**To:** Design
**Subject:** Kick-off, cordless bone saw handpiece

Hospitals that replace knees and hips want a cordless pistol-grip saw that swings its blade and can be washed and sterilised between operations. We plan 1,500 a year at a factory cost of 900 euros each, without battery or blade.

**Cutting**
- Swing 4 to 6 degrees in all, at 10,000 cycles a minute or more.
- Allow 60 N of push on the blade, and reversal peaks of 10 N m about the blade's axis.
- The user resets the plane of the cut by hand, in six or more positions round the barrel. Releasing it takes 20 to 50 N.

**Blades**
- 0.89 to 1.47 mm thick, up to 105 mm long. The hub has holes for 2.5 mm pins every 45 degrees on a 19 mm circle, and is slotted at the rear to pass a 7 mm post.
- Changed without tools, with 0.8 N m at most. Gripped with 50 N or more. A blade levered in the cut must not come off.

**Control**
- One finger sets the speed, with 20 N at most.
- A safe setting prevents starting, even if one part of it fails.

**Size and mass**
- Without blade and battery: 220 mm long, 215 mm high and 45 mm wide at most, for the sterilising tray; 1.0 kg at most, for the surgeon's wrist.

**Battery**
- Our 13.2 V pack gives 10 A at most. It slides under the handle from behind, on runners that need grooves 35.5 mm across and 3.5 mm high. Its contacts are 12 mm apart, and its latch needs a 4 x 12 mm pocket 19.5 mm behind them.

**Environment**
- Blood, bone chips, washing jets, and steam at 137 °C.

We are a precision machine shop for surgical instruments. Tooling for the whole product may cost 60,000 euros, and two fitters do all the assembly.

**Design reasoning**

## What a reversing blade does to the saw

The 10 N m peak governs. If a 105 mm blade takes it at the teeth, the side force there is 10 / 0.105 = 95 N. The blade lies about 18 mm above the barrel's axis, so the head also feels 95 x 0.018 = 1.7 N m trying to turn it round the barrel. The 60 N push presses the head back into the barrel.

## One axis for the motor and the turning head

The cut's plane must turn round the barrel while the drive stays connected. I put the motor in the barrel, on the axis that the head turns about. A crank pin circling that axis carries a crowned bearing between the tines of a fork, and the fork rocks the upright blade shaft.

| Choice | Alternative | Why it loses |
|---|---|---|
| Motor in the barrel | Motor in the grip, with bevel gears | Still needs the crank on the barrel's axis; gears and their bearings add mass and cost |
| Crank in a fork | Crank and connecting rod | The rod's joints hold only one plane; the fork takes the bearing at any head angle |
| Fork 60 mm long | 40 mm | Tine force rises from 10 / 0.060 = 167 N to 250 N |
| | 83 mm, at the 220 mm limit | 120 N, but a longer neck and barrel add mass |
| Head locked by pins | Friction | At 0.15 friction and 12 mm radius, 1.7 N m needs about 940 N of clamping; the hand may pull only 50 N |
| Blade held by a spring | Hand-tightened screw | The grip depends on the user, and reversals can loosen it |

## Swing and fork

A crank throw of 2.4 mm on 60 mm gives 2 x asin(2.4 / 60) = 4.6 degrees. A 13.2 V, 100 W motor at 12,000 rpm gives one cycle a turn and draws 100 / 13.2 = 7.6 A.

The bearing is 14 mm across in a 14.03 mm gap, so it rolls on one tine and clears the other. A slit lets each tine give 0.05 to 0.06 mm, which softens the reversals. The slit's root is 3.45 mm deep and 6 mm thick: 167 x 15.8 / (6 x 3.45² / 6) = 222 MPa, before the notch's effect. The hub's walls are only 2.2 mm thick, and a 0.03 mm press fit on the shaft stretches them too. By Hertz, 167 N on the bearing's 7 mm crown radius presses the tine with about 2,000 MPa. Whether hardened 420 stainless bears all three for long has to be worked out before release.

Two ball bearings in a carrier take the crank load. The front one sees 167 x 23.5 / 10.5 = 374 N, so I keep it off the motor: the motor's tang floats in a slot and passes only torque.

## Holding a blade without a key

A cap with a stem slides in the hollow blade shaft, and a spring inside pulls it down. The spring's rate is 7.7 to 9.0 N/mm, for a shear modulus of 70 to 81.5 GPa. It is compressed 9.1 mm on the thinnest blade and 9.7 mm on the thickest, which gives 70 to 87 N. Eight pins stand 2.2 mm high: seven pass the torque through the hub's holes, and one stands free in its slot.

Turning a knob under the head by 135 degrees moves two balls up 15-degree slots. They lift a plunger, and the plunger lifts the cap by its pull rod. Open, the gap is 4 mm, which passes a 1.47 mm blade over the pins (3.67 mm). Shut, the plunger stands clear of the oscillating rod, but its lips let the gap open to 1.8 mm only. A levered blade therefore stays on its pins, and the knob cannot close over a blade that lies on top of them.

## Turning the cut

Three 2 mm pins in the head enter three of eight holes in a collar. If one pin takes the full 1.7 N m at 11.75 mm radius, it carries 145 N, or 46 MPa in shear. A 3 mm pull frees them, and the bearing stays between the tines.

The spring holds with 27 to 31 N seated and 34 to 39 N pulled out. The price is that a blade jerked out of a tight cut can unseat the head, and a running blade could then turn into the patient. A latch must hold the head until the user frees it; the spring can then be softer, to keep the release under 50 N with a dry O-ring too. Two guides, 30 mm apart over their ends, have 0.04 mm of play, so the head can tilt 0.04 / 30 rad = 0.08 degrees.

## Still on safe

A cross shaft with a lever on each side blocks the trigger's stem after 0.4 mm. On run, a flat on the shaft lets the stem pass. A magnet in the same shaft also switches the controller off, so either safeguard can fail alone. A failed shaft or detent would defeat both, so the magnet must move to a separate slide with its own detent, which is one more thing to set.

## Steam, and the controller in the grip

O-rings close the barrel, neck, knob, clamp stem and foot, and a PTFE lip seal closes the blade shaft. Sensors read the trigger and lever magnets through closed walls. The trigger's pocket lies outside the sealed space, with a 2.5 mm flush hole, so its stem needs no seal but must be rinsed. The board is potted in an aluminium tray that fits the upper grip within 0.1 mm a side, which places the sensors.

## Pieces for 1,500 a year

| Pieces | Material | Process, and what it asks |
|---|---|---|
| Housing | Aluminium 6061-T6 | Forged, bored, milled, anodised; draft from the middle plane, straight bores |
| Collar, rear cap, retainer, spacer | Stainless 303 | Turned, some milled, spacer ground to length; thread reliefs |
| Head, blade shaft, clamp cap, cam sleeve, plunger, eccentric | Stainless 420 | Turned, milled, hardened, ground; stock on the fits |
| Fork | Stainless 420 | Laser-cut from plate, hardened, ground; rounded inner corners |
| Knob, levers, lever shaft | Stainless 303 | Turned or milled; shaft ground |
| Trigger | Stainless 304 | Turned, milled, polished; a thin rim rolled over its magnet |
| Index ring | Phosphor bronze | Turned; runs against the steel collar |
| Carrier, controller tray | Aluminium 6061-T6 | Turned or milled |
| Contact plate, trigger bush | PPSU | Plate moulded round its contacts, with draft; bush turned |
| Contacts | Phosphor bronze | Turned, gold-plated |
| Controller board | FR4 | Etched and populated; wide copper for motor current |
| Springs | Stainless 301 wire | Coiled |

A housing milled from solid would start as a block of about 142 x 182 x 39 mm, or 2.7 kg, so a forging die saves metal and milling; whether that earns its share of the tooling money has to be costed before it is ordered. The small steel pieces get no moulds. Titanium would take some 40% off the head pieces' mass, but the cost aim keeps them steel.

Bought: motor, ball bearings, crowned bearing, balls, pins, seals, magnets, snap ring, ball plunger and screws.

## Putting it together

1. Build the head as a unit: collar, index spring and ring on the neck; fork through the neck; blade shaft, bearings and clamp; then plunger, cam sleeve, balls and knob.
2. Fit the lever shaft, levers and trigger to the housing.
3. Slide the motor unit in from behind, draw its leads down the grip, and screw in the rear cap.
4. Screw the head unit in from the front; the tines' flared tips find the bearing.
5. Solder the leads outside the grip, pot the board, slide the tray in and screw the foot plate down.

The two fitters can build and check head, drive and controller separately. Each must finish 750 handpieces a year; whether they can depends on the time for one, which a trial build has to give.

## Against the memo

| Target | Verdict |
|---|---|
| 220 x 215 x 45 mm | Met with the head upright: 197 x 191.5 x 39 mm, collet open. Turned sideways, the head makes it 64.5 mm wide, so it must be set upright for the tray |
| 1.0 kg | **Missed**: about 1.1 kg, a little more with resin and leads. The steel head is the price of cost and wear. Titanium for the head, collar, knob and rear cap, about 0.25 kg of steel, would save only 0.4 x 0.25 = 0.1 kg. To cover resin, leads, latch and slide as well, the housing must lose metal, if its strength allows: will you pay for both, or accept the mass? |
| Swing 4 to 6 degrees | Met: 4.6, changed by about 0.1 as the tines give |
| 10,000 cycles a minute | To be tested in bone; the motor is rated at 12,000 |
| 60 N and 10 N m | Not shown: 222 MPa in the fork before the notch's effect. Its root, hub and rolling contact have to be worked out, then tested for fatigue |
| Six positions | Eight by layout, but not sure to engage: pins have only 0.05 mm of play, and the position zones of pins and holes can use 0.04 + 0.04 = 0.08 mm. The zones must shrink to 0.025 mm each, or the holes grow by 0.03 mm. Then measure the hole patterns on first articles and try each head in all eight |
| Release 20 to 50 N | **Missed**: a jerked blade can release the head without the user's hand, and a dry O-ring would take the pull past 50 N. With a greased ring the pull is still to be tested: up to 39 N from the spring and an estimated 10 N from the ring |
| Blade range and hub | Met: the thickest blade passes the pins with 0.33 mm to spare |
| Grip 50 N | Not shown: 70 N from the spring at its drawn size, less a few newtons of friction at the stem's O-ring. The spring's load tolerance and what it loses in repeated steam must still be taken off |
| Levered blade stays on | Met by geometry: 1.8 mm gap, 2.2 mm pins. The pull rod's strength under hard levering is to be tested |
| Knob 0.8 N m, no tools | To be tested: 110 x 0.009 x tan 15° = 0.27 N m before friction, an estimated 0.6 with it |
| Trigger 20 N | Met: 14 N at full travel |
| Safe despite one failure | **Missed**: both safeguards depend on one shaft and its detent. The magnets' fields at the sensors are only estimates, to be tested |
| 13.2 V, 10 A | To be tested; the controller must limit the current |
| Battery fit | Met on the given sizes; the front skirt keeps the grooves short, so test for rocking |
| Washing, 137 °C steam | To be tested |
| 900 euros, 60,000 euros of tooling | Not costed. Served by the forging, the laser-cut fork, standard bearings, steel instead of titanium, and few moulds |

## Next

The model that follows has none of these changes yet.

1. Add the head's latch, refit the index spring and test both with a jerked blade. Release waits for this. The latch's place and seal have to be worked out: it must hold at all eight angles, the collar's wall is 3.5 mm at most, and the index pins lie only 0.7 mm under the surface that it would hook into.
2. Put the controller's magnet on its own slide. Release waits for this too. The slide's detent and place have to be worked out, within the sensor's reach and clear of the trigger's pocket.
3. Get your answer on the mass, which holds up the steel pieces and the housing's forging die.
4. Work out the fork's root, hub and rolling contact, and shrink the index pins' and holes' position zones or widen the holes. Release waits for both.

design.py (build123d, millimetres) builds the pieces and their assembly, and ends with product, the parts list, where each made piece names the folder of its shop programs. Its other words: bodies: what moves as one, the first standing still; joins: how the copies of a body hold; joints: a tree, each at 0 in the pose drawn; after: joints that move first; holds_by: the pair that keeps a setting, or hand, or load; stops: copies that meet at the end of a range; followers: pushed along until they touch; springs: their two ends; cables: drawn only; order: each copy with the way it comes from, and how far; show: about six seconds of the product at work; stands: false if it is held, hung or bolted down; pushed: stays until it is moved on; limbs: a latch, tab or flap that bends as part of its piece; yearly: how many are made in a year; spec: the ratings, loads, sizes and flows of such a product; turn: leaves its place by turning; tolerances: datums, sizes and fits that matter, by piece. Part 1 of 2:

FILE: design.py
import math

from build123d import *


# Places count from where the barrel's axis (x) crosses the blade shaft's (z).
# A turned outline (_OUT, _IN) is a list of (diameter, place along the axis).
AXIS_Z, EDGE = 165, 0.3  # height of the barrel; the usual chamfer

# Housing
BARREL_D, NOSE, TAIL, TAIL_SLANT = 34, 31.5, 168, 9
GRIP = [  # sections: front x, z; back x, z; half width; share of the way back at which it is widest; fullness in front, behind
    (66, -180, 162, -170, 24, 0.4, 0.8, 0.7),
    (69, -169, 157, -160, 22, 0.4, 0.8, 0.7),
    (72, -158, 152, -150, 20.2, 0.4, 0.8, 0.7),
    (76.5, -147, 143.5, -137.5, 18.4, 0.42, 0.8, 0.68),
    (80.5, -135, 134, -126.5, 16.5, 0.46, 0.76, 0.62),
    (78.5, -118, 132.5, -112, 16.2, 0.52, 0.78, 0.6),
    (76.5, -99, 131.5, -94, 16.2, 0.62, 0.84, 0.6),
    (74.5, -81, 128, -77, 16.2, 0.56, 0.8, 0.62),
    (73, -67, 126, -64, 16.2, 0.52, 0.8, 0.66),
    (71, -57.5, 125, -56, 16.2, 0.5, 0.82, 0.68),
    (64, -55.5, 124.5, -51, 16.2, 0.5, 0.86, 0.7),
    (56.5, -54.5, 124.3, -47.5, 16.2, 0.5, 0.92, 0.7),
    (53.5, -48, 124, -44, 16.2, 0.5, 0.95, 0.7),
    (52.5, -38, 124, -40, 16.5, 0.48, 0.95, 0.7),
    (54, -28, 124, -36.5, 16.8, 0.46, 0.9, 0.7),
    (63, -17, 124.3, -33, 17.1, 0.4, 0.9, 0.72),
    (73, -5, 125, -29.5, 17.4, 0.35, 0.92, 0.72),
    (82, 6.5, 127, -26.5, 17.5, 0.35, 0.85, 0.68),
    (92, 15.5, 130, -24.3, 17.5, 0.4, 0.6, 0.6),
    (106, 17.5, 135, -22.8, 17.5, 0.43, 0.552, 0.56),
    (122, 17.5, 141, -22, 17.5, 0.44, 0.552, 0.552),
    (140, 17.5, 150, -21, 17.5, 0.455, 0.552, 0.552),
    (159, 17.5, 162, -20, 17.5, 0.467, 0.552, 0.552),
    (178, 17.5, 178, -18.7, 17.5, 0.483, 0.552, 0.552),
    (197, 17.5, 196, -17.5, 17.5, 0.5, 0.552, 0.552),
]
PANEL = [(50, -8), (50, -148), (90, -146), (116.5, -96), (90, -39), (126, -8)]  # sunk front panel, in x, z
PANEL_Y, PANEL_DRAFT, PANEL_RISE, PANEL_END = 14.8, 20, -55, (18, -8)  # its floor curves out, and runs out under the barrel
TRIGGER_FACE, TRIGGER_Z, LEVER_X, LEVER_Z = 56, -36, 72, -43.5
RECESS, RECESS_Y, RECESS_R = [(50, -32.5), (50, -54), (91, -49), (66.5, -32.5)], 13.6, 7
RAKE, FOOT_L, FOOT_W, SKIRT_H, SKIRT_END = 6, 67, 39, 7, 4
FOOT_PLAN = (-FOOT_L / 2, 0, FOOT_L / 2, 0, FOOT_W / 2, 0.42, 0.7, 0.73)
FOOT = Plane(Location((110, 0, -154.5), (0, -RAKE, 0)))
RAIL_W, RAIL_H, RAIL_START, RAIL_R = 35.5, 3.5, -12, 8  # grooves for the battery's shoe
RAMP_W, RAMP_START, RAMP_SLOPE = RAIL_W - 0.1, SKIRT_END - 3, 15  # lead-in at the grooves' mouths
POCKET_L, POCKET_W, POCKET_H, DUCT_D, DUCT_H = 46, 26, 110, 25, 150
BORE_D, CAP_THREAD, SEAL_BORE, SEAL_L, THREAD_L = 29, 30, 31, 2.5, 11  # M30 x 1 at both ends
WEB_D, WEB_FRONT, WEB_BACK = 22.5, 66, 70  # the web holds the front bearing in
NOTCH_D, NOTCH_R = 5, 11.9  # a notch in the web keys the carrier

# Head
HEAD_D, HEAD_FLATS, HEAD_H, BOSS_D, BOSS_END = 25, 24, 25, 23.5, -16.5
COLLAR_X, GUIDE_D, JOURNAL_END, NECK_D, RING_X, NECK_END = 20, 27, 30, 20, 46, 50.5
JOURNAL_D = GUIDE_D - 0.04  # the collar guides the head at both ends, by this journal and by the index ring
RING_THREAD, RING_PITCH, NECK_BORE, NECK_FLOOR = 19, 0.75, 16, 11.7
HEAD_OUT = [(42, -13), (42, 1), (23, 14.5), (23, 15.5), (29, 18.2), (29, COLLAR_X - 0.3), (JOURNAL_D, COLLAR_X - 0.3),
            (JOURNAL_D, JOURNAL_END - 0.8), (JOURNAL_D - 0.8, JOURNAL_END), (NECK_D, JOURNAL_END), (NECK_D, RING_X),
            (RING_THREAD, RING_X), (RING_THREAD, NECK_END - 0.5), (RING_THREAD - 1, NECK_END)]
SHAFT_D, BEARING_D, BEARING_W, BEARING_TOP = 10, 19, 5, 9.5  # ball bearing 6800 locates the blade shaft, between a ledge and the cam sleeve
UPPER_BORE, UPPER_D, LAND_D, LIP_W = 12, 21, 15, 3  # ball bearing 6801 and lip seal 15 x 21 x 3
WINDOW_D, WINDOW_X, WINDOW_H, LEDGE_D, SLEEVE_THREAD, SLEEVE_TAPPED = 18, 7, 7, 17, 20, 7
LEDGE_Z = BEARING_W - BEARING_TOP
HEAD_IN = [(SLEEVE_THREAD, BOSS_END), (SLEEVE_THREAD, BOSS_END + SLEEVE_TAPPED), (BEARING_D, BOSS_END + SLEEVE_TAPPED), (BEARING_D, LEDGE_Z), (LEDGE_D, LEDGE_Z),
           (LEDGE_D, -WINDOW_H / 2), (UPPER_D, -WINDOW_H / 2), (UPPER_D, HEAD_H / 2 - EDGE), (UPPER_D + 2 * EDGE, HEAD_H / 2)]
INDEX_D, INDEX_L = 2, 6  # grooved pins
INDEX_STEP, INDEX_PCD, INDEX_ANGLES, INDEX_DEPTH, INDEX_PULL = 45, 23.5, (0, 135, 225), 3.7, 3
INDEX_ZONE = 0.04

# Collar, index ring and rear cap
COLLAR_L, COLLAR_STOP, COLLAR_TAIL, COLLAR_FLATS, COLLAR_TURN = NECK_END - COLLAR_X, RING_X - INDEX_PULL - COLLAR_X, 28.7, 31, 22.5
COLLAR_SEAT, COLLAR_WALL, SPRING_SEAT, SEAL_ROOT, INDEX_HOLE = NOSE - COLLAR_X, JOURNAL_END - COLLAR_X, 13.5, 28.6, 2.05
COLLAR_OUT = [(30, 0), (BARREL_D, 2), (BARREL_D, COLLAR_SEAT), (CAP_THREAD, COLLAR_SEAT), (CAP_THREAD, COLLAR_STOP - 0.2), (COLLAR_TAIL, COLLAR_STOP + 0.5), (COLLAR_TAIL, COLLAR_L)]
COLLAR_IN = [(GUIDE_D + 0.8, 0), (GUIDE_D, 0.4), (GUIDE_D, COLLAR_WALL), (NECK_D + 0.8, COLLAR_WALL), (NECK_D + 0.3, COLLAR_WALL + 0.3), (NECK_D + 0.3, SPRING_SEAT),
             (25.6, SPRING_SEAT), (25.6, COLLAR_STOP), (GUIDE_D, COLLAR_STOP), (GUIDE_D, COLLAR_L - 0.2), (GUIDE_D + 0.4, COLLAR_L)]
COLLAR_RELIEF, COLLAR_GROOVE = (SEAL_ROOT, COLLAR_SEAT, COLLAR_SEAT + SEAL_L), (28.7, 3, 4.5)  # grooves: root, from, to
NECK_RELIEF = (RING_THREAD - 1, RING_X, RING_X + 1.2)
RING_L, RING_EDGE, SPANNER_D, SPANNER_PCD = NECK_END - RING_X, 0.2, 2, 23
CAP_D, CAP_L, CAP_R, CAP_X, CAP_SPIGOT, CAP_PCD, CAP_HOLE, CAP_HOLE_L = 32, 13.3, 4.5, TAIL - 0.3, 10.7, 18, 3, 2
CAP_OUT = [(SEAL_ROOT, -CAP_SPIGOT), (CAP_THREAD, 0.7 - CAP_SPIGOT), (CAP_THREAD, 0), (CAP_D, 0), (CAP_D, CAP_L)]
CAP_BORE, CAP_FLOOR, FRONT_TAPPED, BACK_TAPPED = CAP_D + 0.3, CAP_X - 0.3, NOSE + SEAL_L + THREAD_L, CAP_X - SEAL_L - THREAD_L
CAP_IN, CAP_RELIEF = [(26.5, -CAP_SPIGOT), (26.5, CAP_L - 3.2)], (SEAL_ROOT, -SEAL_L, 0)

# Blade shaft and collet
FLANGE_D, FLANGE_Z, BLADE_Z, SHAFT_END, COLLET_GAP, CLAMP_T = 24, 13, 17, -11.5, 4, 5.5
COLLET_SHUT, COLLET_LOCK = 0.5, 1.8  # the gap with no blade, and the most that the shut knob allows
DRIVE_PINS, DRIVE_PCD, PIN_D, PIN_H, PIN_CONE, PIN_ROOM = 8, 19, 2.5, 2.2, 0.4, (3, 2)  # milled from the flange; they enter a ring groove of the cap
BEARING_GRIP, ROLLER_GRIP = 0.01, 0.007  # a journal is so much over its bearing's bore, for a k6 seat
SHAFT_FIT, UPPER_FIT = SHAFT_D + BEARING_GRIP, UPPER_BORE + BEARING_GRIP
SQUARE, SQUARE_TOP = 10.2, 3  # the fork drives the shaft by four ground flats between the journals
STEM_BORE, STEM_L, ROD_D, ROD_THREAD, ROD_TAPPED, CLAMP_SEAT = 7, 9, 4, 3, 6, 6.5
STEM_D, STEM_FLOOR = STEM_BORE - 0.04, BLADE_Z + COLLET_SHUT - STEM_L
SHAFT_OUT = [(SHAFT_D - 0.6, SHAFT_END), (SHAFT_FIT, SHAFT_END + 0.5), (SHAFT_FIT, -SQUARE_TOP), (UPPER_FIT, 1.7 - SQUARE_TOP),  # the cones lead into fork and seal
             (UPPER_FIT, BEARING_TOP), (LAND_D - 1, BEARING_TOP), (LAND_D, BEARING_TOP + 1.1), (LAND_D, FLANGE_Z),
             (FLANGE_D - 0.6, FLANGE_Z), (FLANGE_D, FLANGE_Z + 0.3), (FLANGE_D, BLADE_Z - 0.3), (FLANGE_D - 0.6, BLADE_Z)]
SHAFT_IN = [(7.6, SHAFT_END), (7.6, CLAMP_SEAT), (ROD_D + 0.3, CLAMP_SEAT), (ROD_D + 0.3, STEM_FLOOR), (STEM_BORE, STEM_FLOOR),
            (STEM_BORE, BLADE_Z - 0.6), (STEM_BORE + 0.8, BLADE_Z)]
SNAP_GROOVE = (9.5, -BEARING_TOP - 0.9, -BEARING_TOP)
CLAMP_Z = BLADE_Z + COLLET_GAP
CLAMP_OUT = [(STEM_D - 0.6, -STEM_L), (STEM_D, EDGE - STEM_L), (STEM_D, 0), (HEAD_D - 0.8, 0), (HEAD_D, 0.4), (HEAD_D, CLAMP_T - 0.8), (HEAD_D - 1.6, CLAMP_T)]
CLAMP_IN = [(ROD_THREAD, -STEM_L), (ROD_THREAD, ROD_TAPPED - STEM_L), (2.5, ROD_TAPPED - STEM_L), (2.5, ROD_TAPPED + 2 - STEM_L)]
RETAINER_Z, RETAINER_D, RETAINER_T, RETAINER_FLATS = -20.3, 11, 2.5, 9  # a headed rod, screwed into the cap's stem
ROD_L = CLAMP_Z - STEM_L - RETAINER_Z
RETAINER_OUT = [(RETAINER_D - 0.6, -RETAINER_T), (RETAINER_D, EDGE - RETAINER_T), (RETAINER_D, 0), (ROD_D, 0), (ROD_D, ROD_L),
                (ROD_THREAD, ROD_L), (ROD_THREAD, ROD_L + 4.6), (ROD_THREAD - 0.7, ROD_L + 5)]
STEM_GROOVE, ROD_RELIEF = (5.4, -7.7, -6.3), (2.3, ROD_L, ROD_L + 1)

# Knob; its cam runs in grease behind an O-ring
KNOB_D, KNOB_TOP, KNOB_FLOOR, KNOB_END, KNOB_TURN, LUG_D, LUG_W, LUG_R = 27, -16.8, -36, -38, 135, 32, 8, 3
SLEEVE_D, SLEEVE_BORE, SLEEVE_END, MOUTH_D, MOUTH_END = 20, 16, -35.5, 23.5, -23.2
KEEPER_R, KEEPER_Z, KEEPER_D, KEEPER_L = 15.6, -21, 2.5, 5
BALL_D, BALL_R, BALL_Z, CAM_LIFT, CAM_DIP, CAM_REST, CAM_PLAY, CAM_FLOOR, CAM_FACET = 5, 9, -26.7, 3.8, 0.2, 10, 0.3, 4.5, 45
KNOB_OUT = [(KNOB_D - 1.6, KNOB_END), (KNOB_D, KNOB_END + 0.8), (KNOB_D, KNOB_END + 1.5), (LUG_D, KNOB_END + 4),
            (LUG_D, KNOB_TOP - 2), (KNOB_D, KNOB_TOP - 0.7), (KNOB_D - 1.4, KNOB_TOP)]
KNOB_IN = [(SLEEVE_D + 0.15, KNOB_FLOOR), (SLEEVE_D + 0.15, MOUTH_END - 0.15), (MOUTH_D, MOUTH_END - 0.15), (MOUTH_D, KNOB_TOP - 0.6), (MOUTH_D + 0.6, KNOB_TOP)]
SLEEVE_TOP, FLANK_D = -BEARING_TOP - 0.03, MOUTH_D - 0.1
SLEEVE_OUT = [(SLEEVE_D - 0.8, SLEEVE_END), (SLEEVE_D, SLEEVE_END + 0.4), (SLEEVE_D, MOUTH_END), (FLANK_D, MOUTH_END), (FLANK_D, BOSS_END), (SLEEVE_THREAD, BOSS_END),
              (SLEEVE_THREAD, SLEEVE_TOP - 2.1), (18.7, SLEEVE_TOP - 1.5), (18.7, SLEEVE_TOP)]
SLEEVE_IN = [(SLEEVE_BORE, SLEEVE_END), (SLEEVE_BORE, SLEEVE_TOP - 0.6), (SLEEVE_BORE + 0.8, SLEEVE_TOP)]
SLEEVE_RELIEF, KNOB_GROOVE = (18.7, BOSS_END, BOSS_END + 1.5), (21.8, -18.8, -17.5)
KEEPER_GROOVE = (20.8, KEEPER_Z - KEEPER_D / 2 - 0.05, KEEPER_Z + KEEPER_D / 2 + 0.25)  # a knock lands the knob on the sleeve, not on its screw
CAM_OPEN, CAM_SHUT = BALL_Z + CAM_PLAY, BALL_Z - CAM_PLAY - CAM_LIFT
CAM_SLOPE = (CAM_OPEN - CAM_SHUT + 2 * CAM_DIP) / (KNOB_TURN - 2 * CAM_REST)
CAM_PATH = [(0, CAM_OPEN), *[(a, CAM_OPEN + CAM_DIP - CAM_SLOPE * (a - CAM_REST)) for a in (CAM_REST, CAM_FACET, 2 * CAM_FACET, KNOB_TURN - CAM_REST)], (KNOB_TURN, CAM_SHUT)]  # angle, z
RACE_R, TRACK_D, TRACK_END = BALL_R - 0.03, BALL_D + 0.1, KNOB_FLOOR + 2  # the balls' grooves in plunger and knob
PLUNGER_D, PLUNGER_END, TEE_FLOOR = SLEEVE_BORE - 0.06, -3.7, RETAINER_Z - RETAINER_T - BALL_Z
TEE_W, TEE_H, TEE_MOUTH = 12, RETAINER_T + CAM_LIFT - COLLET_GAP + COLLET_LOCK, 8  # the T-slot's floor lifts the retainer; shut, its lips lock it down
PLUNGER_TOP, PLUNGER_IN = TEE_FLOOR + TEE_H + 1.5, [(10, PLUNGER_END), (10, TEE_FLOOR - 1.5)]

# Drive
THROW, FORK_L, FORK_T, ROLLER_D, ROLLER_BORE, ROLLER_W = 2.4, 60, 2 * SQUARE_TOP, 14, 5, 5  # the fork is ground to thickness: it sets the blade shaft's height
HUB_D, HUB_W, HUB_SQUARE, HUB_R = 19, 14.6, SQUARE - 0.03, 1.8
TINE_GAP = ROLLER_D + 0.03  # the greased bearing rolls on the tine that it pushes, clear of the other
TINE_OUT, TINE_END, TINE_ROOT, TINE_FLARE, CROTCH = 9.5, FORK_L + 4, 2.5, 1.7, FORK_L - 4
SLIT_X, SLIT_W = 43, 2.4  # the slit lets a tine give 0.06 under full load, which softens each reversal
FORK_ARM = [(0, 5), (NECK_END + 1, 4.6), (CROTCH - 0.5, TINE_OUT), (TINE_END, TINE_OUT)]
SPACER_D, SPACER_BORE, SPACER_L = 12.6, SHAFT_D + 0.1, BEARING_TOP - BEARING_W - FORK_T / 2
FRONT_BORE, FRONT_D, FRONT_W, REAR_SEAT = 12, 24, 6, 11  # ball bearings 6901 and 6800 keep the fork's load off the motor
MOTOR_D, MOTOR_L, MOTOR_THREAD, MOTOR_NOSE, MOTOR_SEAT, PILOT_L, AXLE_D, AXLE_L, TANG_T = 25, 60, 16, 5.5, 22, 4, 4, 6, 2.5
TANG_SLOT = (5.6, TANG_T + 0.1)  # the axle's tang floats in this slot of the eccentric, and passes torque only
FRONT_FIT, ROLLER_FIT = FRONT_BORE + BEARING_GRIP, ROLLER_BORE + ROLLER_GRIP
WEIGHT_D, WEIGHT_FLAT, PIN_SHOULDER, ECCENTRIC_END = 20, 6, 7, REAR_SEAT + BEARING_W
ECCENTRIC_OUT = [(WEIGHT_D, -5), (WEIGHT_D, -1), (14.5, -1), (14.5, 0), (FRONT_FIT, 0), (FRONT_FIT, REAR_SEAT - 0.3), (FRONT_BORE - 0.4, REAR_SEAT),
                 (SHAFT_FIT, REAR_SEAT), (SHAFT_FIT, ECCENTRIC_END - 0.4), (SHAFT_D - 0.6, ECCENTRIC_END)]
CRANK_END, CRANK_SEAT = FORK_L - ROLLER_W / 2 - WEB_BACK, FORK_L + ROLLER_W / 2 - WEB_BACK
CRANK_OUT = [(ROLLER_FIT, CRANK_END), (ROLLER_FIT, CRANK_SEAT), (PIN_SHOULDER, CRANK_SEAT), (PIN_SHOULDER, ECCENTRIC_OUT[0][1])]
CARRIER_D, CARRIER_L, DOG_D, DOG_L = BORE_D - 0.06, CAP_X - CAP_SPIGOT - WEB_BACK, NOTCH_D - 0.2, 2.5
CARRIER_OUT = [(CARRIER_D - 0.4, -DOG_L), (CARRIER_D - 0.4, 0), (CARRIER_D, 0.5), (CARRIER_D, CARRIER_L - 0.3), (CARRIER_D - 0.6, CARRIER_L)]
CARRIER_IN = [(FRONT_D + 0.6, -DOG_L), (FRONT_D + 0.6, 0), (FRONT_D - 0.01, 0.4), (FRONT_D - 0.01, FRONT_W), (BEARING_D, FRONT_W), (BEARING_D, ECCENTRIC_END + 0.3),
              (MOTOR_THREAD, ECCENTRIC_END + 0.3), (MOTOR_THREAD, MOTOR_SEAT),
              (MOTOR_D + 0.02, MOTOR_SEAT), (MOTOR_D + 0.02, MOTOR_SEAT + PILOT_L), (MOTOR_D + 0.1, MOTOR_SEAT + PILOT_L + 0.5), (MOTOR_D + 0.1, CARRIER_L)]  # a pilot bore centres the motor
MOTOR_X, LEAD_SLOT, LEAD_SLOT_START, LEAD_SLOT_R = WEB_BACK + MOTOR_SEAT, 12, MOTOR_SEAT + PILOT_L + 1, 4

# Trigger and mode lever
PAD_H, PAD_W, PAD_T, PAD_R, PAD_HOLLOW, PAD_DIP, PAD_X, TRIGGER_TRAVEL = 19, 12, 4, 3, 28, 1.5, 50.5, 5
TRIGGER_D, TRIGGER_L, TIP_D, TIP_END, MAGNET_D, MAGNET_L, RIM_T = 9, 18.5, 5, 27.5, 4, 6, 0.5
TRIGGER_OUT = [(TRIGGER_D, 0), (TRIGGER_D, TRIGGER_L), (TIP_D, TRIGGER_L), (TIP_D, TIP_END)]
MAGNET_HOLE, MAGNET_AT = MAGNET_D + 0.05, TIP_END - RIM_T - MAGNET_L  # the magnet's south pole faces the sensor's marked face
TRIGGER_IN = [(MAGNET_HOLE, MAGNET_AT), (MAGNET_HOLE, TIP_END - RIM_T), (3.2, TIP_END - RIM_T), (3.2, TIP_END)]  # the rim is rolled over the magnet

BUSH_SEAT, BUSH_D, BUSH_BORE, BUSH_L = 12, 11.95, TRIGGER_D + 0.1, 11.5  # the trigger's pin holds it in
STOP_THREAD, STOP_L, STOP_D, STOP_POINT, STOP_TIP = 4, 10, 2.5, 2, 2.6  # dog-point screws stop trigger and lever, and come out for service
CROSS_PIN_X, FLUSH_D, FLUSH_X = 64, 2.5, 80  # a hole in the far side flushes and drains the trigger's pocket
TRIGGER_BORES = [(BUSH_SEAT, TRIGGER_FACE + BUSH_L), (TRIGGER_D + 0.3, 75), (7.2, 83.3)]  # diameter, floor
LEVER_HUB, LEVER_TIP, LEVER_ARM, LEVER_T, LEVER_R, LEVER_Y, LEVER_TURN = 8.6, 4.6, 12.5, 4, 2, RECESS_Y + 0.2, 35
SPINDLE_D, SPIGOT_D, SPIGOT_L, GATE_FLAT, GATE_W, DETENT_Y = 8, 5, 2.8, 2.6, 10, 7.5  # the spigots are knurled

SPINDLE_OUT = [(SPIGOT_D - 0.5, -LEVER_Y - SPIGOT_L), (SPIGOT_D + 0.08, 0.4 - LEVER_Y - SPIGOT_L), (SPIGOT_D + 0.08, -LEVER_Y), (SPINDLE_D - 0.06, -LEVER_Y)]
SPINDLE_OUT += [(d, -z) for d, z in SPINDLE_OUT[::-1]]
DETENT_D, DETENT_L, DETENT_BALL, DETENT_R, DETENT_NOSE = 4, 9, 2.5, 4.7, 4.25  # ball plunger M4 x 9
STOP_SLOT, STOP_FLOOR = (4.66, 2.8), 1.7
BAR_L, BAR_W, BAR_H, BAR_TOP = 15, 3, 4, 3.6  # the lever's magnet, south pole outward; it switches the controller off on safe

# Foot and controller
PLATE_L, PLATE_W, PLATE_T, PLATE_SCREW, TRAY_SCREW, PLATE_PLAY, M3_TAPPED, M3_DRILLED = 63, 32, 3.5, 27.5, 13, 0.4, 8, 10
PLUG_L, PLUG_W, PLUG_H, PLUG_WALL = POCKET_L - PLATE_PLAY, POCKET_W - PLATE_PLAY, 3, 2  # the plate's rim carries an O-ring into the foot
FOOT_CORD, GLAND, GLAND_H, SCREW_GLAND = 2, 1.6, 2.6, (5.6, 0.8)
FOOT_POCKETS = [(PLATE_L + PLATE_PLAY, PLATE_W + PLATE_PLAY, PLATE_T), (PLUG_L + 2 * GLAND, PLUG_W + 2 * GLAND, PLATE_T + GLAND_H), (POCKET_L, POCKET_W, POCKET_H)]
LATCH_X, LATCH_L, LATCH_W, LATCH_H, CONTACT_Y = 19.5, 4, 12, 1.5, 6
CONTACT_OUT, CONTACT_IN = [(4, -1.5), (5, -1), (5, 1), (3, 1), (3, 2.5), (4, 2.5), (4, 8)], [(2.2, 4.5), (2.2, 8)]
BOARD_W, BOARD_START, BOARD_SHOULDER, FINGER_W, BOARD_END, BOARD_T, BOARD_Z, BOARD_R = 31, 18, 86, 21.6, 124, 1.6, -1.2, 1.7
EAR_X, EAR_START, EAR_END = -21.2, 99, 108.5  # the ear brings a sensor up to the lever's shaft
VOLTS, WATTS = 13.2, 100
BOARD_HOLES = [(x, y) for x in (-11.5, 11.5) for y in (BOARD_START + 4, BOARD_SHOULDER - 4)]
BATTERY_PADS, PHASE_PADS, SENSOR_PAD = [(-4, 22), (4, 22)], [(0, 47), (0, 59), (0, 71)], (2, 121)
TRIGGER_HALL, LEVER_HALL = (-9.4, 120), (-19.8, 105.3)
TRAY_W, TRAY_T, TRAY_Y, TRAY_FLOOR, TRAY_NOTCH, TRAY_PLAY, TRAY_WALL = 34.5, 10, 2, -3.3, (18, 12), 0.2, 1.2
TRAY_END, TRAY_FINGER, TRAY_EAR = BOARD_END + TRAY_WALL, DUCT_D - TRAY_PLAY, (TRAY_PLAY - POCKET_L) / 2
FOOT_SCREWS = [(-PLATE_SCREW, 0, 0), (PLATE_SCREW, 0, 0), (-TRAY_SCREW, TRAY_Y, 0), (TRAY_SCREW, TRAY_Y, 0)]

# Coil springs: wire, outside, active coils, free length, fitted length
INDEX_SPRING = (1.6, 25, 2, 24.5, RING_X - COLLAR_X - SPRING_SEAT)
CLAMP_SPRING = (1.3, 7.3, 15, 39, CLAMP_SEAT - RETAINER_Z)
KNOB_SPRING = (0.9, 9.4, 4, 15, BALL_Z + PLUNGER_IN[1][1] - KNOB_FLOOR)
TRIGGER_SPRING = (0.7, 6.8, 8, 19.5, TRIGGER_BORES[2][1] - PAD_X - TRIGGER_L)

UP = (Align.CENTER, Align.CENTER, Align.MIN)


def turned(*outlines, grooves=()):
    """The first outline revolved about z, less the others, which are bores, and less grooves (root, from, to)."""
    with BuildPart() as piece:
        with BuildSketch(Plane.XZ):
            for k, outline in enumerate(outlines):
                Polygon((0, outline[0][1]), *[(d / 2, z) for d, z in outline], (0, outline[-1][1]), align=None, mode=Mode.SUBTRACT if k else Mode.ADD)
            for root, start, end in grooves:
                with Locations((root / 2, start)):
                    Rectangle(5, end - start, align=Align.MIN, mode=Mode.SUBTRACT)
        revolve(axis=Axis.Z)
    return piece.part


def rod(d, start, end, edge=0):
    return [(d - 2 * edge, start), (d, start + edge), (d, end - edge), (d - 2 * edge, end)] if edge else [(d, start), (d, end)]


def bore(d, start, end, edge):
    return [(d + 2 * edge, start), (d, start + edge), (d, end - edge), (d + 2 * edge, end)]


def teardrop(big, small, length):
    """A circle at the origin and a smaller one along x, joined by their tangents."""
    slope = math.asin((big - small) / 2 / length)
    flank = Vector(math.sin(slope), math.cos(slope))
    root, tip = flank * big / 2, Vector(length, 0) + flank * small / 2
    with BuildSketch() as drop:
        Polygon(tip, root, (root.X, -root.Y), (tip.X, -tip.Y), align=None)
        Circle(big / 2)
        with Locations((length, 0)):
            Circle(small / 2)
    return drop.sketch


def grip_section(fx, fz, bx, bz, half, widest, front_full, back_full):
    front, back = Vector(fx, 0, fz), Vector(bx, 0, bz)
    mid = front + (back - front) * widest
    side, ahead, behind = Vector(0, half, 0), (front - mid) * front_full, (back - mid) * back_full
    quarters = [(front, front + side * front_full, mid + side + ahead, mid + side), (mid + side, mid + side + behind, back + side * back_full, back)]
    quarters += [[Vector(p.X, -p.Y, p.Z) for p in poles[::-1]] for poles in quarters[::-1]]
    return Wire([Edge.make_bezier(*poles) for poles in quarters])


def faired(rows):
    """Three rows a span along the cubic B-spline that the given rows guide."""
    spans = [(k, t / 3) for k in range(len(rows) - 3) for t in range(3)] + [(len(rows) - 4, 1)]
    weights = lambda t: ((1 - t) ** 3, 3 * t ** 3 - 6 * t ** 2 + 4, 3 * (t + t ** 2 - t ** 3) + 1, t ** 3)
    return [[sum(w * v for w, v in zip(weights(t), column)) / 6 for column in zip(*rows[k:k + 4])] for k, t in spans]


def panel_hollow():
    with BuildPart() as hollow:
        with BuildSketch(Plane.XZ.offset(-PANEL_Y)) as panel:
            Polygon(*PANEL, align=None)
            fillet([v for v in panel.vertices() if v.X > TRIGGER_FACE and v.Y < PANEL_END[1] - 1], 12)
        extrude(amount=-8, taper=-PANEL_DRAFT)
        with BuildSketch(Plane.YZ):
            with BuildLine():
                flat = Line((PANEL_Y, -AXIS_Z), (PANEL_Y, PANEL_RISE))
                rise = TangentArc(flat @ 1, PANEL_END, tangent=flat % 1)
                Polyline(rise @ 1, (30, PANEL_END[1]), (30, -AXIS_Z), flat @ 0)
            make_face()
        extrude(amount=130, mode=Mode.INTERSECT)
    return hollow.part


def recess_plan():
    with BuildSketch() as plan:
        Polygon(*RECESS, align=None)
        fillet(plan.vertices().sort_by(Axis.X)[-1], RECESS_R)
        fillet(plan.vertices().group_by(Axis.Y)[-1].sort_by(Axis.X)[-1], RECESS_R / 2)
    return plan.sketch


def housing_body():
    """The forged shape, with its ends still long."""
    hollow = panel_hollow()
    with BuildPart() as body:
        add(Solid.make_loft([grip_section(*row) for row in faired(GRIP)]))
        with BuildSketch(Plane.YZ.offset(NOSE - 5)):
            Circle(BARREL_D / 2)
        extrude(amount=95)
        with BuildSketch(FOOT.offset(25)):  # upright band round the foot
            Rectangle(120, 60)
            add(Face(grip_section(*FOOT_PLAN)), mode=Mode.SUBTRACT)
        extrude(amount=-50, mode=Mode.SUBTRACT)
        add([hollow, hollow.mirror(Plane.XZ)], mode=Mode.SUBTRACT)
    return body.part


def housing_rooms():
    barrel = turned([(SEAL_BORE + 0.6, NOSE), (SEAL_BORE, NOSE + 0.3), (SEAL_BORE, NOSE + SEAL_L), *rod(CAP_THREAD, NOSE + SEAL_L, FRONT_TAPPED),
                     *rod(BORE_D, FRONT_TAPPED, WEB_FRONT), *rod(WEB_D, WEB_FRONT, WEB_BACK), *rod(BORE_D, WEB_BACK, BACK_TAPPED),
                     *rod(CAP_THREAD, BACK_TAPPED, CAP_X - SEAL_L), *rod(SEAL_BORE, CAP_X - SEAL_L, CAP_FLOOR - 0.3), (SEAL_BORE + 0.6, CAP_FLOOR),
                     *rod(CAP_BORE, CAP_FLOOR, CAP_X + CAP_L)])
    with BuildPart() as rooms:
        add(barrel, rotation=(0, 90, 0))
        with Locations(Location((WEB_FRONT, 0, -NOTCH_R), (0, 90, 0))):
            Cylinder(NOTCH_D / 2, WEB_BACK - WEB_FRONT, align=UP)
        with BuildSketch(FOOT):  # way in for the battery's shoe
            with Locations((PLATE_L / 2, 0)):
                SlotOverall(2 * PLATE_L + PLATE_PLAY, PLATE_W + PLATE_PLAY)
        extrude(amount=-SKIRT_H - 1)
        with BuildSketch(FOOT):
            with Locations((RAIL_START - RAIL_R, 0)):
                RectangleRounded(PLATE_L, RAIL_W, RAIL_R, align=(Align.MIN, Align.CENTER))
        extrude(amount=-RAIL_H)
        with BuildSketch(FOOT.offset(-RAIL_H)):
            with Locations((RAMP_START, 0)):
                SlotOverall(RAMP_W, 2 * RAIL_R, rotation=90)
        extrude(amount=2 * RAIL_R, dir=FOOT.x_dir.rotate(Axis.Y, RAMP_SLOPE))
        for length, width, depth in FOOT_POCKETS:
            with BuildSketch(FOOT):
                SlotOverall(length, width)
            extrude(amount=depth)
        with Locations(FOOT):
            Cylinder(DUCT_D / 2, DUCT_H, align=UP)
            with Locations((-PLATE_SCREW, 0), (PLATE_SCREW, 0)):
                Cylinder(1.5, PLATE_T + M3_TAPPED, align=UP)
                Cylinder(1.25, PLATE_T + M3_DRILLED, align=UP)
        for d, y, z, floor in [(d, 0, TRIGGER_Z, floor) for d, floor in TRIGGER_BORES] + [(DETENT_D, DETENT_Y, LEVER_Z, LEVER_X), (STOP_THREAD, -DETENT_Y, LEVER_Z, LEVER_X)]:
            with Locations(Location((floor, y, z), (0, -90, 0))):
                Cylinder(d / 2, floor - PAD_X, align=UP)
        for d, x, z, floor in ((SPINDLE_D, LEVER_X, LEVER_Z, -LEVER_Y), (STOP_THREAD, CROSS_PIN_X, TRIGGER_Z, 0), (FLUSH_D, FLUSH_X, TRIGGER_Z, 0)):
            with Locations(Location((x, floor, z), (-90, 0, 0))):
                Cylinder(d / 2, FOOT_W / 2 - floor, align=UP)
    return rooms.part


def make_housing():
    body, rooms, recess = housing_body(), housing_rooms(), recess_plan()
    with BuildPart() as housing:
        add(body)
        with BuildSketch(Plane.XZ):  # nose, trigger face and slanted tail
            with Locations((NOSE, 20), (TRIGGER_FACE, -20)):
                Rectangle(10, 40, align=Align.MAX)
            with Locations((TAIL, BARREL_D / 2)):
                Rectangle(30, 100, rotation=TAIL_SLANT, align=(Align.MIN, Align.CENTER))
        extrude(amount=25, both=True, mode=Mode.SUBTRACT)
        with BuildSketch(FOOT):  # step behind the battery skirt
            with Locations((SKIRT_END, 0)):
                Rectangle(60, 60, align=(Align.MIN, Align.CENTER))
        extrude(amount=-20, mode=Mode.SUBTRACT)
        split(bisect_by=FOOT.offset(-SKIRT_H))
        for side in (1, -1):
            with BuildSketch(Plane.XZ.offset(side * RECESS_Y)):
                add(recess)
            extrude(amount=side * 10, mode=Mode.SUBTRACT)
        add(rooms, mode=Mode.SUBTRACT)
    return housing.part


def head_plan():
    with BuildSketch() as plan:
        Circle(HEAD_D / 2)
        Rectangle(HEAD_OUT[2][1], HEAD_D, align=(Align.MIN, Align.CENTER))
        Rectangle(2 * HEAD_D, HEAD_FLATS, mode=Mode.INTERSECT)
    return plan.sketch


def head_outside():
    blank, plan = turned(HEAD_OUT, grooves=[NECK_RELIEF]), head_plan()
    with BuildPart() as outside:
        with BuildSketch():
            add(plan)
        extrude(amount=HEAD_H / 2, both=True)
        with Locations((HEAD_OUT[2][1], 0, 0)):
            Box(NECK_END, 40, 40, align=(Align.MIN, Align.CENTER, Align.CENTER))
        add(blank, rotation=(0, 90, 0), mode=Mode.INTERSECT)
        with Locations((0, 0, BOSS_END)):
            Cylinder(BOSS_D / 2, -BOSS_END, align=UP)
    return outside.part


def make_head():
    outside, seats = head_outside(), turned(HEAD_IN)
    with BuildPart() as head:
        add(outside)
        add(seats, mode=Mode.SUBTRACT)
        with BuildSketch():
            SlotCenterPoint((WINDOW_X / 2, 0), (WINDOW_X, 0), WINDOW_D)
        extrude(amount=WINDOW_H / 2, both=True, mode=Mode.SUBTRACT)
        with Locations(Plane.YZ.offset(NECK_END)):
            Hole(NECK_BORE / 2, NECK_END - NECK_FLOOR)
        with BuildSketch(Plane.YZ.offset(JOURNAL_END)):
            with Locations([index_pin(a)[1:] for a in INDEX_ANGLES]):
                Circle(INDEX_D / 2)
        extrude(amount=-INDEX_DEPTH - 1, mode=Mode.SUBTRACT)
    return head.part


def index_pin(angle):
    return JOURNAL_END - INDEX_DEPTH, INDEX_PCD / 2 * math.sin(math.radians(angle)), INDEX_PCD / 2 * math.cos(math.radians(angle))


def make_collar():  # its thread is timed to the index holes, and the barrel's to the grip, so that it tightens with the head upright
    blank = turned(COLLAR_OUT, COLLAR_IN, rod(*COLLAR_GROOVE), grooves=[COLLAR_RELIEF])
    with BuildPart() as collar:
        add(blank)
        with Locations((0, COLLAR_FLATS / 2 + 2, 0), (0, -COLLAR_FLATS / 2 - 2, 0)):
            Box(BARREL_D, 4, COLLAR_SEAT, align=UP, mode=Mode.SUBTRACT)
        with Locations((0, 0, COLLAR_WALL)), PolarLocations(INDEX_PCD / 2, 360 // INDEX_STEP, COLLAR_TURN):
            Cylinder(INDEX_HOLE / 2, SPRING_SEAT - COLLAR_WALL, align=UP, mode=Mode.SUBTRACT)
    return collar.part


def make_index_ring():
    blank = turned(rod(JOURNAL_D, 0, RING_L, RING_EDGE), rod(RING_THREAD, 0, RING_L))
    with BuildPart() as ring:
        add(blank)
        with PolarLocations(SPANNER_PCD / 2, 2):
            Hole(SPANNER_D / 2)
    return ring.part


def make_rear_cap():
    blank = turned(CAP_OUT, CAP_IN, grooves=[CAP_RELIEF])
    with BuildPart() as cap:
        add(blank)
        fillet(cap.edges().sort_by(Axis.Z)[-1], CAP_R)
        with Locations((0, 0, CAP_L)), PolarLocations(CAP_PCD / 2, 2):  # for a pin spanner
            Hole(CAP_HOLE / 2, CAP_HOLE_L)
    return cap.part


def make_blade_shaft():
    blank, pin = turned(SHAFT_OUT, SHAFT_IN, grooves=[SNAP_GROOVE]), turned([*rod(PIN_D, 0, PIN_H - PIN_CONE), (PIN_D - 2 * PIN_CONE, PIN_H)])
    with BuildPart() as shaft:
        add(blank)
        with Locations((0, 0, BLADE_Z)), PolarLocations(DRIVE_PCD / 2, DRIVE_PINS):
            add(pin)
        with BuildSketch():
            Circle(UPPER_BORE)
            Rectangle(SQUARE, SQUARE, mode=Mode.SUBTRACT)
        extrude(amount=SQUARE_TOP, both=True, mode=Mode.SUBTRACT)
    return shaft.part


def make_clamp_cap():
    blank = turned(CLAMP_OUT, CLAMP_IN, grooves=[STEM_GROOVE])
    with BuildPart() as cap:
        add(blank)
        with BuildSketch():  # the pins enter it at any angle
            Circle((DRIVE_PCD + PIN_ROOM[0]) / 2)
            Circle((DRIVE_PCD - PIN_ROOM[0]) / 2, mode=Mode.SUBTRACT)
        extrude(amount=PIN_ROOM[1], mode=Mode.SUBTRACT)
    return cap.part


def make_retainer():
    blank = turned(RETAINER_OUT, grooves=[ROD_RELIEF])
    with BuildPart() as retainer:
        add(blank)
        with Locations([(0, side * (RETAINER_FLATS / 2 + 1), -RETAINER_T) for side in (1, -1)]):
            Box(RETAINER_D, 2, RETAINER_T / 2, align=UP, mode=Mode.SUBTRACT)
    return retainer.part

def fork_plan():
    with BuildSketch() as plan:
        Circle(HUB_D / 2)
        Rectangle(2 * HUB_D, HUB_W, mode=Mode.INTERSECT)
        Polygon(*[(x, -y) for x, y in FORK_ARM], *FORK_ARM[::-1], align=None)
        fillet([v for v in plan.vertices() if HUB_D / 3 < v.X < CROTCH], 4)
        with Locations((CROTCH, 0)):
            RectangleRounded(20, TINE_GAP, TINE_ROOT, align=(Align.MIN, Align.CENTER), mode=Mode.SUBTRACT)
        with Locations((CROTCH, 0)):
            SlotOverall(2 * (CROTCH - SLIT_X), SLIT_W, mode=Mode.SUBTRACT)
        chamfer([v for v in plan.vertices().group_by(Axis.X)[-1] if abs(v.Y) < TINE_OUT - 1], TINE_FLARE)
    return plan.sketch

def hub_hole():
    with BuildSketch() as hole:
        RectangleRounded(HUB_SQUARE, HUB_SQUARE, HUB_R)
    return hole.sketch


def make_fork():
    plan, hole = fork_plan(), hub_hole()
    with BuildPart() as fork:
        with BuildSketch():
            add(plan)
            add(hole, mode=Mode.SUBTRACT)
        extrude(amount=FORK_T / 2, both=True)
    return fork.part


def make_spacer():
    return turned(rod(SPACER_D, 0, SPACER_L), rod(SPACER_BORE, 0, SPACER_L))


def cam_facets():
    """The straight-walled lengths of both cam slots: the angle that each faces, and its outline."""
    for start in range(0, KNOB_TURN, CAM_FACET):
        middle = start + CAM_FACET / 2
        with BuildSketch() as slot:
            with BuildLine():
                Polyline(*[(BALL_R * math.sin(math.radians(middle - a)), z) for a, z in CAM_PATH if start <= a <= start + CAM_FACET])
                offset(amount=BALL_D / 2 + CAM_PLAY)
            make_face()
        for side in (90, 270):
            yield side - middle, slot.sketch


def make_cam_sleeve():  # a pin spanner tightens it by its slots; each is three straight lengths in place of a helix
    blank, facets = turned(SLEEVE_OUT, SLEEVE_IN, grooves=[SLEEVE_RELIEF, KNOB_GROOVE, KEEPER_GROOVE]), list(cam_facets())
    with BuildPart() as sleeve:
        add(blank)
        for angle, slot in facets:
            with BuildSketch(Plane.XZ.rotated((0, 0, angle)).offset(CAM_FLOOR)):
                add(slot)
            extrude(amount=SLEEVE_D, mode=Mode.SUBTRACT)
    return sleeve.part


def make_plunger():
    blank = turned(rod(PLUNGER_D, PLUNGER_END, PLUNGER_TOP, EDGE), PLUNGER_IN)
    with BuildPart() as plunger:
        add(blank)
        Torus(RACE_R, BALL_D / 2, mode=Mode.SUBTRACT)
        with Locations((0, 0, TEE_FLOOR)):
            Box(SLEEVE_D, TEE_W, TEE_H, align=UP, mode=Mode.SUBTRACT)
            Box(SLEEVE_D, TEE_MOUTH, PLUNGER_TOP, align=UP, mode=Mode.SUBTRACT)
    return plunger.part


def knob_plan():
    with BuildSketch() as plan:
        Circle(KNOB_D / 2)
        Rectangle(LUG_D + 2, LUG_W)
        fillet([v for v in plan.vertices() if abs(v.X) < LUG_D / 2 and abs(v.Y) > 1], LUG_R)
    return plan.sketch


def make_knob():
    blank, plan = turned(KNOB_OUT, KNOB_IN), knob_plan()
    with BuildPart() as knob:
        add(blank)
        with BuildSketch():
            add(plan)
        extrude(amount=KNOB_END, mode=Mode.INTERSECT)
        with Locations((0, 0, KNOB_TOP)), PolarLocations(BALL_R, 2):
            Hole(TRACK_D / 2, KNOB_TOP - TRACK_END)
        with Locations(Location((0, 0, KEEPER_Z), (0, -90, 0))):
            Cylinder(KEEPER_D / 2, LUG_D, align=UP, mode=Mode.SUBTRACT)
    return knob.part


def make_eccentric():
    blank, pin, face = turned(ECCENTRIC_OUT), turned(CRANK_OUT), ECCENTRIC_OUT[0][1]
    with BuildPart() as eccentric:
        add(blank)
        with Locations((-THROW, 0)):
            add(pin)
        with Locations((-WEIGHT_FLAT, 0, face)):  # what is left of the disc balances most of the pin and its bearing
            Box(WEIGHT_D, WEIGHT_D, 4, align=(Align.MAX, Align.CENTER, Align.MIN), mode=Mode.SUBTRACT)
        with BuildSketch(Plane.XY.offset(ECCENTRIC_END)):
            SlotOverall(*TANG_SLOT)
        extrude(amount=-AXLE_L, mode=Mode.SUBTRACT)
    return eccentric.part


def make_carrier():
    blank = turned(CARRIER_OUT, CARRIER_IN)
    with BuildPart() as carrier:
        add(blank)
        with BuildSketch():  # the dog that is left keeps the rear cap from turning it
            Circle(CARRIER_D)
            with Locations((NOTCH_R, 0)):
                Circle(DOG_D / 2, mode=Mode.SUBTRACT)
        extrude(amount=-DOG_L, mode=Mode.SUBTRACT)
        with BuildSketch(Plane.YZ):  # way for the motor's leads
            with Locations((0, LEAD_SLOT_START)):
                RectangleRounded(LEAD_SLOT, CARRIER_L, LEAD_SLOT_R, align=(Align.CENTER, Align.MIN))
        extrude(amount=CARRIER_D, mode=Mode.SUBTRACT)
    return carrier.part


def trigger_slot():
    with BuildSketch() as slot:
        with Locations((0, CROSS_PIN_X - PAD_X - TRIGGER_TRAVEL / 2)):
            SlotOverall(TRIGGER_TRAVEL + STOP_D, STOP_D + 0.1, rotation=90)
    return slot.sketch


def make_trigger(outside=TRIGGER_OUT, inside=TRIGGER_IN):
    stem, slot = turned(outside, inside), trigger_slot()
    with BuildPart() as trigger:
        with BuildSketch():
            RectangleRounded(PAD_H, PAD_W, PAD_R)
        extrude(amount=-PAD_T)
        with Locations(Location((0, 0, PAD_DIP - PAD_T - PAD_HOLLOW), (90, 0, 0))):
            Cylinder(PAD_HOLLOW, PAD_H, mode=Mode.SUBTRACT)
        add(stem)
        with BuildSketch(Plane.XZ.offset(0.5 - STOP_TIP)):
            add(slot)
        extrude(amount=-TRIGGER_D, mode=Mode.SUBTRACT)
    return trigger.part


def make_trigger_bush():
    blank = turned(rod(BUSH_D, 0, BUSH_L, EDGE), rod(BUSH_BORE, 0, BUSH_L))
    with BuildPart() as bush:
        add(blank)
        with Locations(Location((0, 0, CROSS_PIN_X - TRIGGER_FACE), (-90, 0, 0))):
            Cylinder(STOP_THREAD / 2 + 0.05, BUSH_D, align=UP, mode=Mode.SUBTRACT)
    return bush.part


def make_lever():
    plan = teardrop(LEVER_HUB, LEVER_TIP, LEVER_ARM)
    with BuildPart() as lever:
        with BuildSketch():
            add(plan)
        extrude(amount=LEVER_T)
        fillet(lever.edges().group_by(Axis.Z)[-1], LEVER_R)
        Cylinder(SPIGOT_D / 2, SPIGOT_L + 0.2, align=UP, mode=Mode.SUBTRACT)
    return lever.part


def magnet_pocket():
    with BuildSketch() as pocket:
        RectangleRounded(BAR_W + 0.06, BAR_L + 2.2, 1.1)
    return pocket.sketch


def make_lever_shaft():
    blank, pocket = turned(SPINDLE_OUT), magnet_pocket()
    with BuildPart() as shaft:
        add(blank)
        with Locations((0, GATE_FLAT, 0)):  # on run, the trigger's stem passes over this flat
            Box(SPINDLE_D, SPINDLE_D, GATE_W, align=(Align.CENTER, Align.MIN, Align.CENTER), mode=Mode.SUBTRACT)
        with Locations((0, 0, -DETENT_Y)), PolarLocations(DETENT_R, 2, 180, LEVER_TURN, endpoint=True):
            Sphere(DETENT_BALL / 2, mode=Mode.SUBTRACT)
        with BuildSketch(Plane.YZ.rotated((0, 0, 180 + LEVER_TURN / 2)).offset(STOP_FLOOR)):
            with Locations((0, DETENT_Y)):
                RectangleRounded(*STOP_SLOT, 1)
        extrude(amount=SPINDLE_D, mode=Mode.SUBTRACT)
        with BuildSketch(Plane.YZ.offset(BAR_TOP - BAR_H)):
            add(pocket)
        extrude(amount=SPINDLE_D, mode=Mode.SUBTRACT)
    return shaft.part


def make_contact():
    return turned(CONTACT_OUT, CONTACT_IN)


def make_contact_plate():
    contact = make_contact()
    with BuildPart() as plate:
        with BuildSketch():
            SlotOverall(PLATE_L, PLATE_W)
        extrude(amount=PLATE_T, taper=1)
        with BuildSketch(Plane.XY.offset(PLATE_T)):
            SlotOverall(PLUG_L, PLUG_W)
            SlotOverall(PLUG_L - 2 * PLUG_WALL, PLUG_W - 2 * PLUG_WALL, mode=Mode.SUBTRACT)
        extrude(amount=PLUG_H)
        with BuildSketch():  # the battery's latch drops in here
            with Locations((LATCH_X, 0)):
                RectangleRounded(LATCH_L, LATCH_W, 1)
        extrude(amount=LATCH_H, taper=2, mode=Mode.SUBTRACT)
        with Locations([Location(place, (180, 0, 0)) for place in FOOT_SCREWS]):
            CounterSinkHole(1.7, 3.36, counter_sink_angle=90)
        with Locations((0, -CONTACT_Y), (0, CONTACT_Y)):
            add(contact, mode=Mode.SUBTRACT)
    return plate.part


def patches(radius, *boxes):
    """Rectangles (left, right, from, to) as one outline with round corners."""
    with BuildSketch() as plan:
        for left, right, start, end in boxes:
            with Locations((left, start)):
                Rectangle(right - left, end - start, align=Align.MIN)
        fillet([v for v in plan.vertices() if v.Y > 0], radius)
    return plan.sketch


def board_boxes(grow=0):
    boxes = [(-BOARD_W / 2, BOARD_W / 2, BOARD_START, BOARD_SHOULDER), (-FINGER_W / 2, FINGER_W / 2, BOARD_START, BOARD_END), (EAR_X, 0, EAR_START, EAR_END)]
    return [(left - grow, right + grow, start - grow, end + grow) for left, right, start, end in boxes]


def board_plan(grow=0):
    return patches(BOARD_R, *board_boxes(grow))


def make_board():
    plan = board_plan()
    with BuildPart() as board:
        with BuildSketch():
            add(plan)
            with Locations(BOARD_HOLES):
                Circle(1.35, mode=Mode.SUBTRACT)
            with Locations(BATTERY_PADS + PHASE_PADS):
                Circle(0.8, mode=Mode.SUBTRACT)
        extrude(amount=BOARD_T)
    return board.part


def tray_well():
    """Room under the board for its leads, between four screw ledges."""
    body, finger, ear = board_boxes(-EDGE)
    return patches(BOARD_R, (*body[:2], BOARD_START + 8, BOARD_SHOULDER - 8), (-7, 7, *finger[2:]), (*finger[:2], BOARD_SHOULDER, finger[3]), ear)


def tray_plan():
    outline = patches(2.1, (-TRAY_W / 2, TRAY_W / 2, 0, BOARD_SHOULDER + TRAY_WALL), (-TRAY_FINGER / 2, TRAY_FINGER / 2, 0, TRAY_END),
                      (TRAY_EAR, 0, EAR_START - TRAY_WALL, EAR_END + TRAY_WALL))
    with BuildSketch() as plan:
        add(outline)
        with Locations((0, PLATE_T)):
            Rectangle(2 * TRAY_W, 10, align=(Align.CENTER, Align.MAX), mode=Mode.SUBTRACT)
            RectangleRounded(TRAY_NOTCH[0], 2 * TRAY_NOTCH[1], 4, mode=Mode.SUBTRACT)
    return plan.sketch


def tray_fits():
    """The grip's pocket and duct place the sensors: their sections less play, and from where the tray is rounded to each."""
    return [(SlotOverall(POCKET_L - TRAY_PLAY, POCKET_W - TRAY_PLAY), EAR_START - 2 * TRAY_WALL), (Circle(TRAY_FINGER / 2), EAR_END + TRAY_WALL)]


def make_tray():  # it walls the whole board in; the potting resin that fills it to the rim is not drawn
    outline, room, well, fits = tray_plan(), board_plan(TRAY_PLAY), tray_well(), tray_fits()
    with BuildPart() as tray:
        with BuildSketch():
            add(outline)
        extrude(amount=TRAY_T / 2, both=True)
        for plan, floor in ((room, BOARD_Z), (well, TRAY_FLOOR)):
            with BuildSketch(Plane.XY.offset(floor)):
                add(plan)
            extrude(amount=TRAY_T, mode=Mode.SUBTRACT)
        for section, start in fits:
            with BuildSketch(Plane.XZ.offset(-start)):
                Rectangle(2 * POCKET_L, 2 * POCKET_W)
                with Locations((0, TRAY_Y)):
                    add(section, mode=Mode.SUBTRACT)
            extrude(amount=start - TRAY_END, mode=Mode.SUBTRACT)
        with Locations(BOARD_HOLES):
            Hole(1.25)
        with Locations([Location((x, PLATE_T, 0), (-90, 0, 0)) for x in (-TRAY_SCREW, TRAY_SCREW)]):
            Cylinder(1.5, M3_TAPPED, align=UP, mode=Mode.SUBTRACT)
            Cylinder(1.25, M3_DRILLED, align=UP, mode=Mode.SUBTRACT)
            Cylinder(SCREW_GLAND[0] / 2, SCREW_GLAND[1], align=UP, mode=Mode.SUBTRACT)  # an O-ring here seals the screw's hole
    return tray.part


def make_spring(wire, outside, coils, free, fitted):
    return turned(rod(outside, 0, fitted), rod(outside - 2 * wire, 0, fitted))


# Bought parts
def make_rings(inside, middle, outside, width):
    """A ball bearing's inner ring with its row of balls, and its outer ring."""
    race = lambda d, play: [(d, 0), (d, 1.5 - play), (middle + 2 + play, 2 - play), (middle + 2 + play, width - 2 + play), (d, width - 1.5 + play), (d, width)]
    return turned(race(middle, 0), bore(inside, 0, width, 0.3)), turned(rod(outside, 0, width, 0.3), race(middle + 0.5, 0.03))


def make_crowned_ring():
    with BuildPart() as ring:
        Sphere(ROLLER_D / 2)
        Box(ROLLER_D + 1, ROLLER_D + 1, ROLLER_W, mode=Mode.INTERSECT)
        Hole(4.25)
    return ring.part


def make_motor_stator():
    return turned(rod(MOTOR_THREAD, -MOTOR_NOSE, 0) + rod(MOTOR_D, 0, MOTOR_L), rod(AXLE_D + 0.06, -MOTOR_NOSE, 4) + rod(12.5, 4, MOTOR_L - 8) + rod(AXLE_D + 0.06, MOTOR_L - 8, MOTOR_L - 3))


def make_motor_rotor():
    blank = turned(rod(AXLE_D, -MOTOR_NOSE - AXLE_L, 4.1) + rod(12, 4.1, MOTOR_L - 8.1) + rod(AXLE_D, MOTOR_L - 8.1, MOTOR_L - 3.5))
    with BuildPart() as rotor:
        add(blank)
        with Locations([(0, side * (TANG_T / 2 + 1), -MOTOR_NOSE - AXLE_L) for side in (1, -1)]):
            Box(AXLE_D, 2, AXLE_L, align=UP, mode=Mode.SUBTRACT)
    return rotor.part


def make_o_ring(inside, cord):
    return Torus((inside + cord) / 2, cord / 2)


def make_foot_o_ring():
    """A round O-ring, as it lies on the contact plate's oval rim."""
    oval = SlotOverall(PLUG_L + GLAND, PLUG_W + GLAND).wire()
    with BuildPart() as ring:
        with BuildSketch(Plane(oval @ 0, z_dir=oval % 0)):
            Circle(FOOT_CORD / 2)
        sweep(path=oval)
    return ring.part
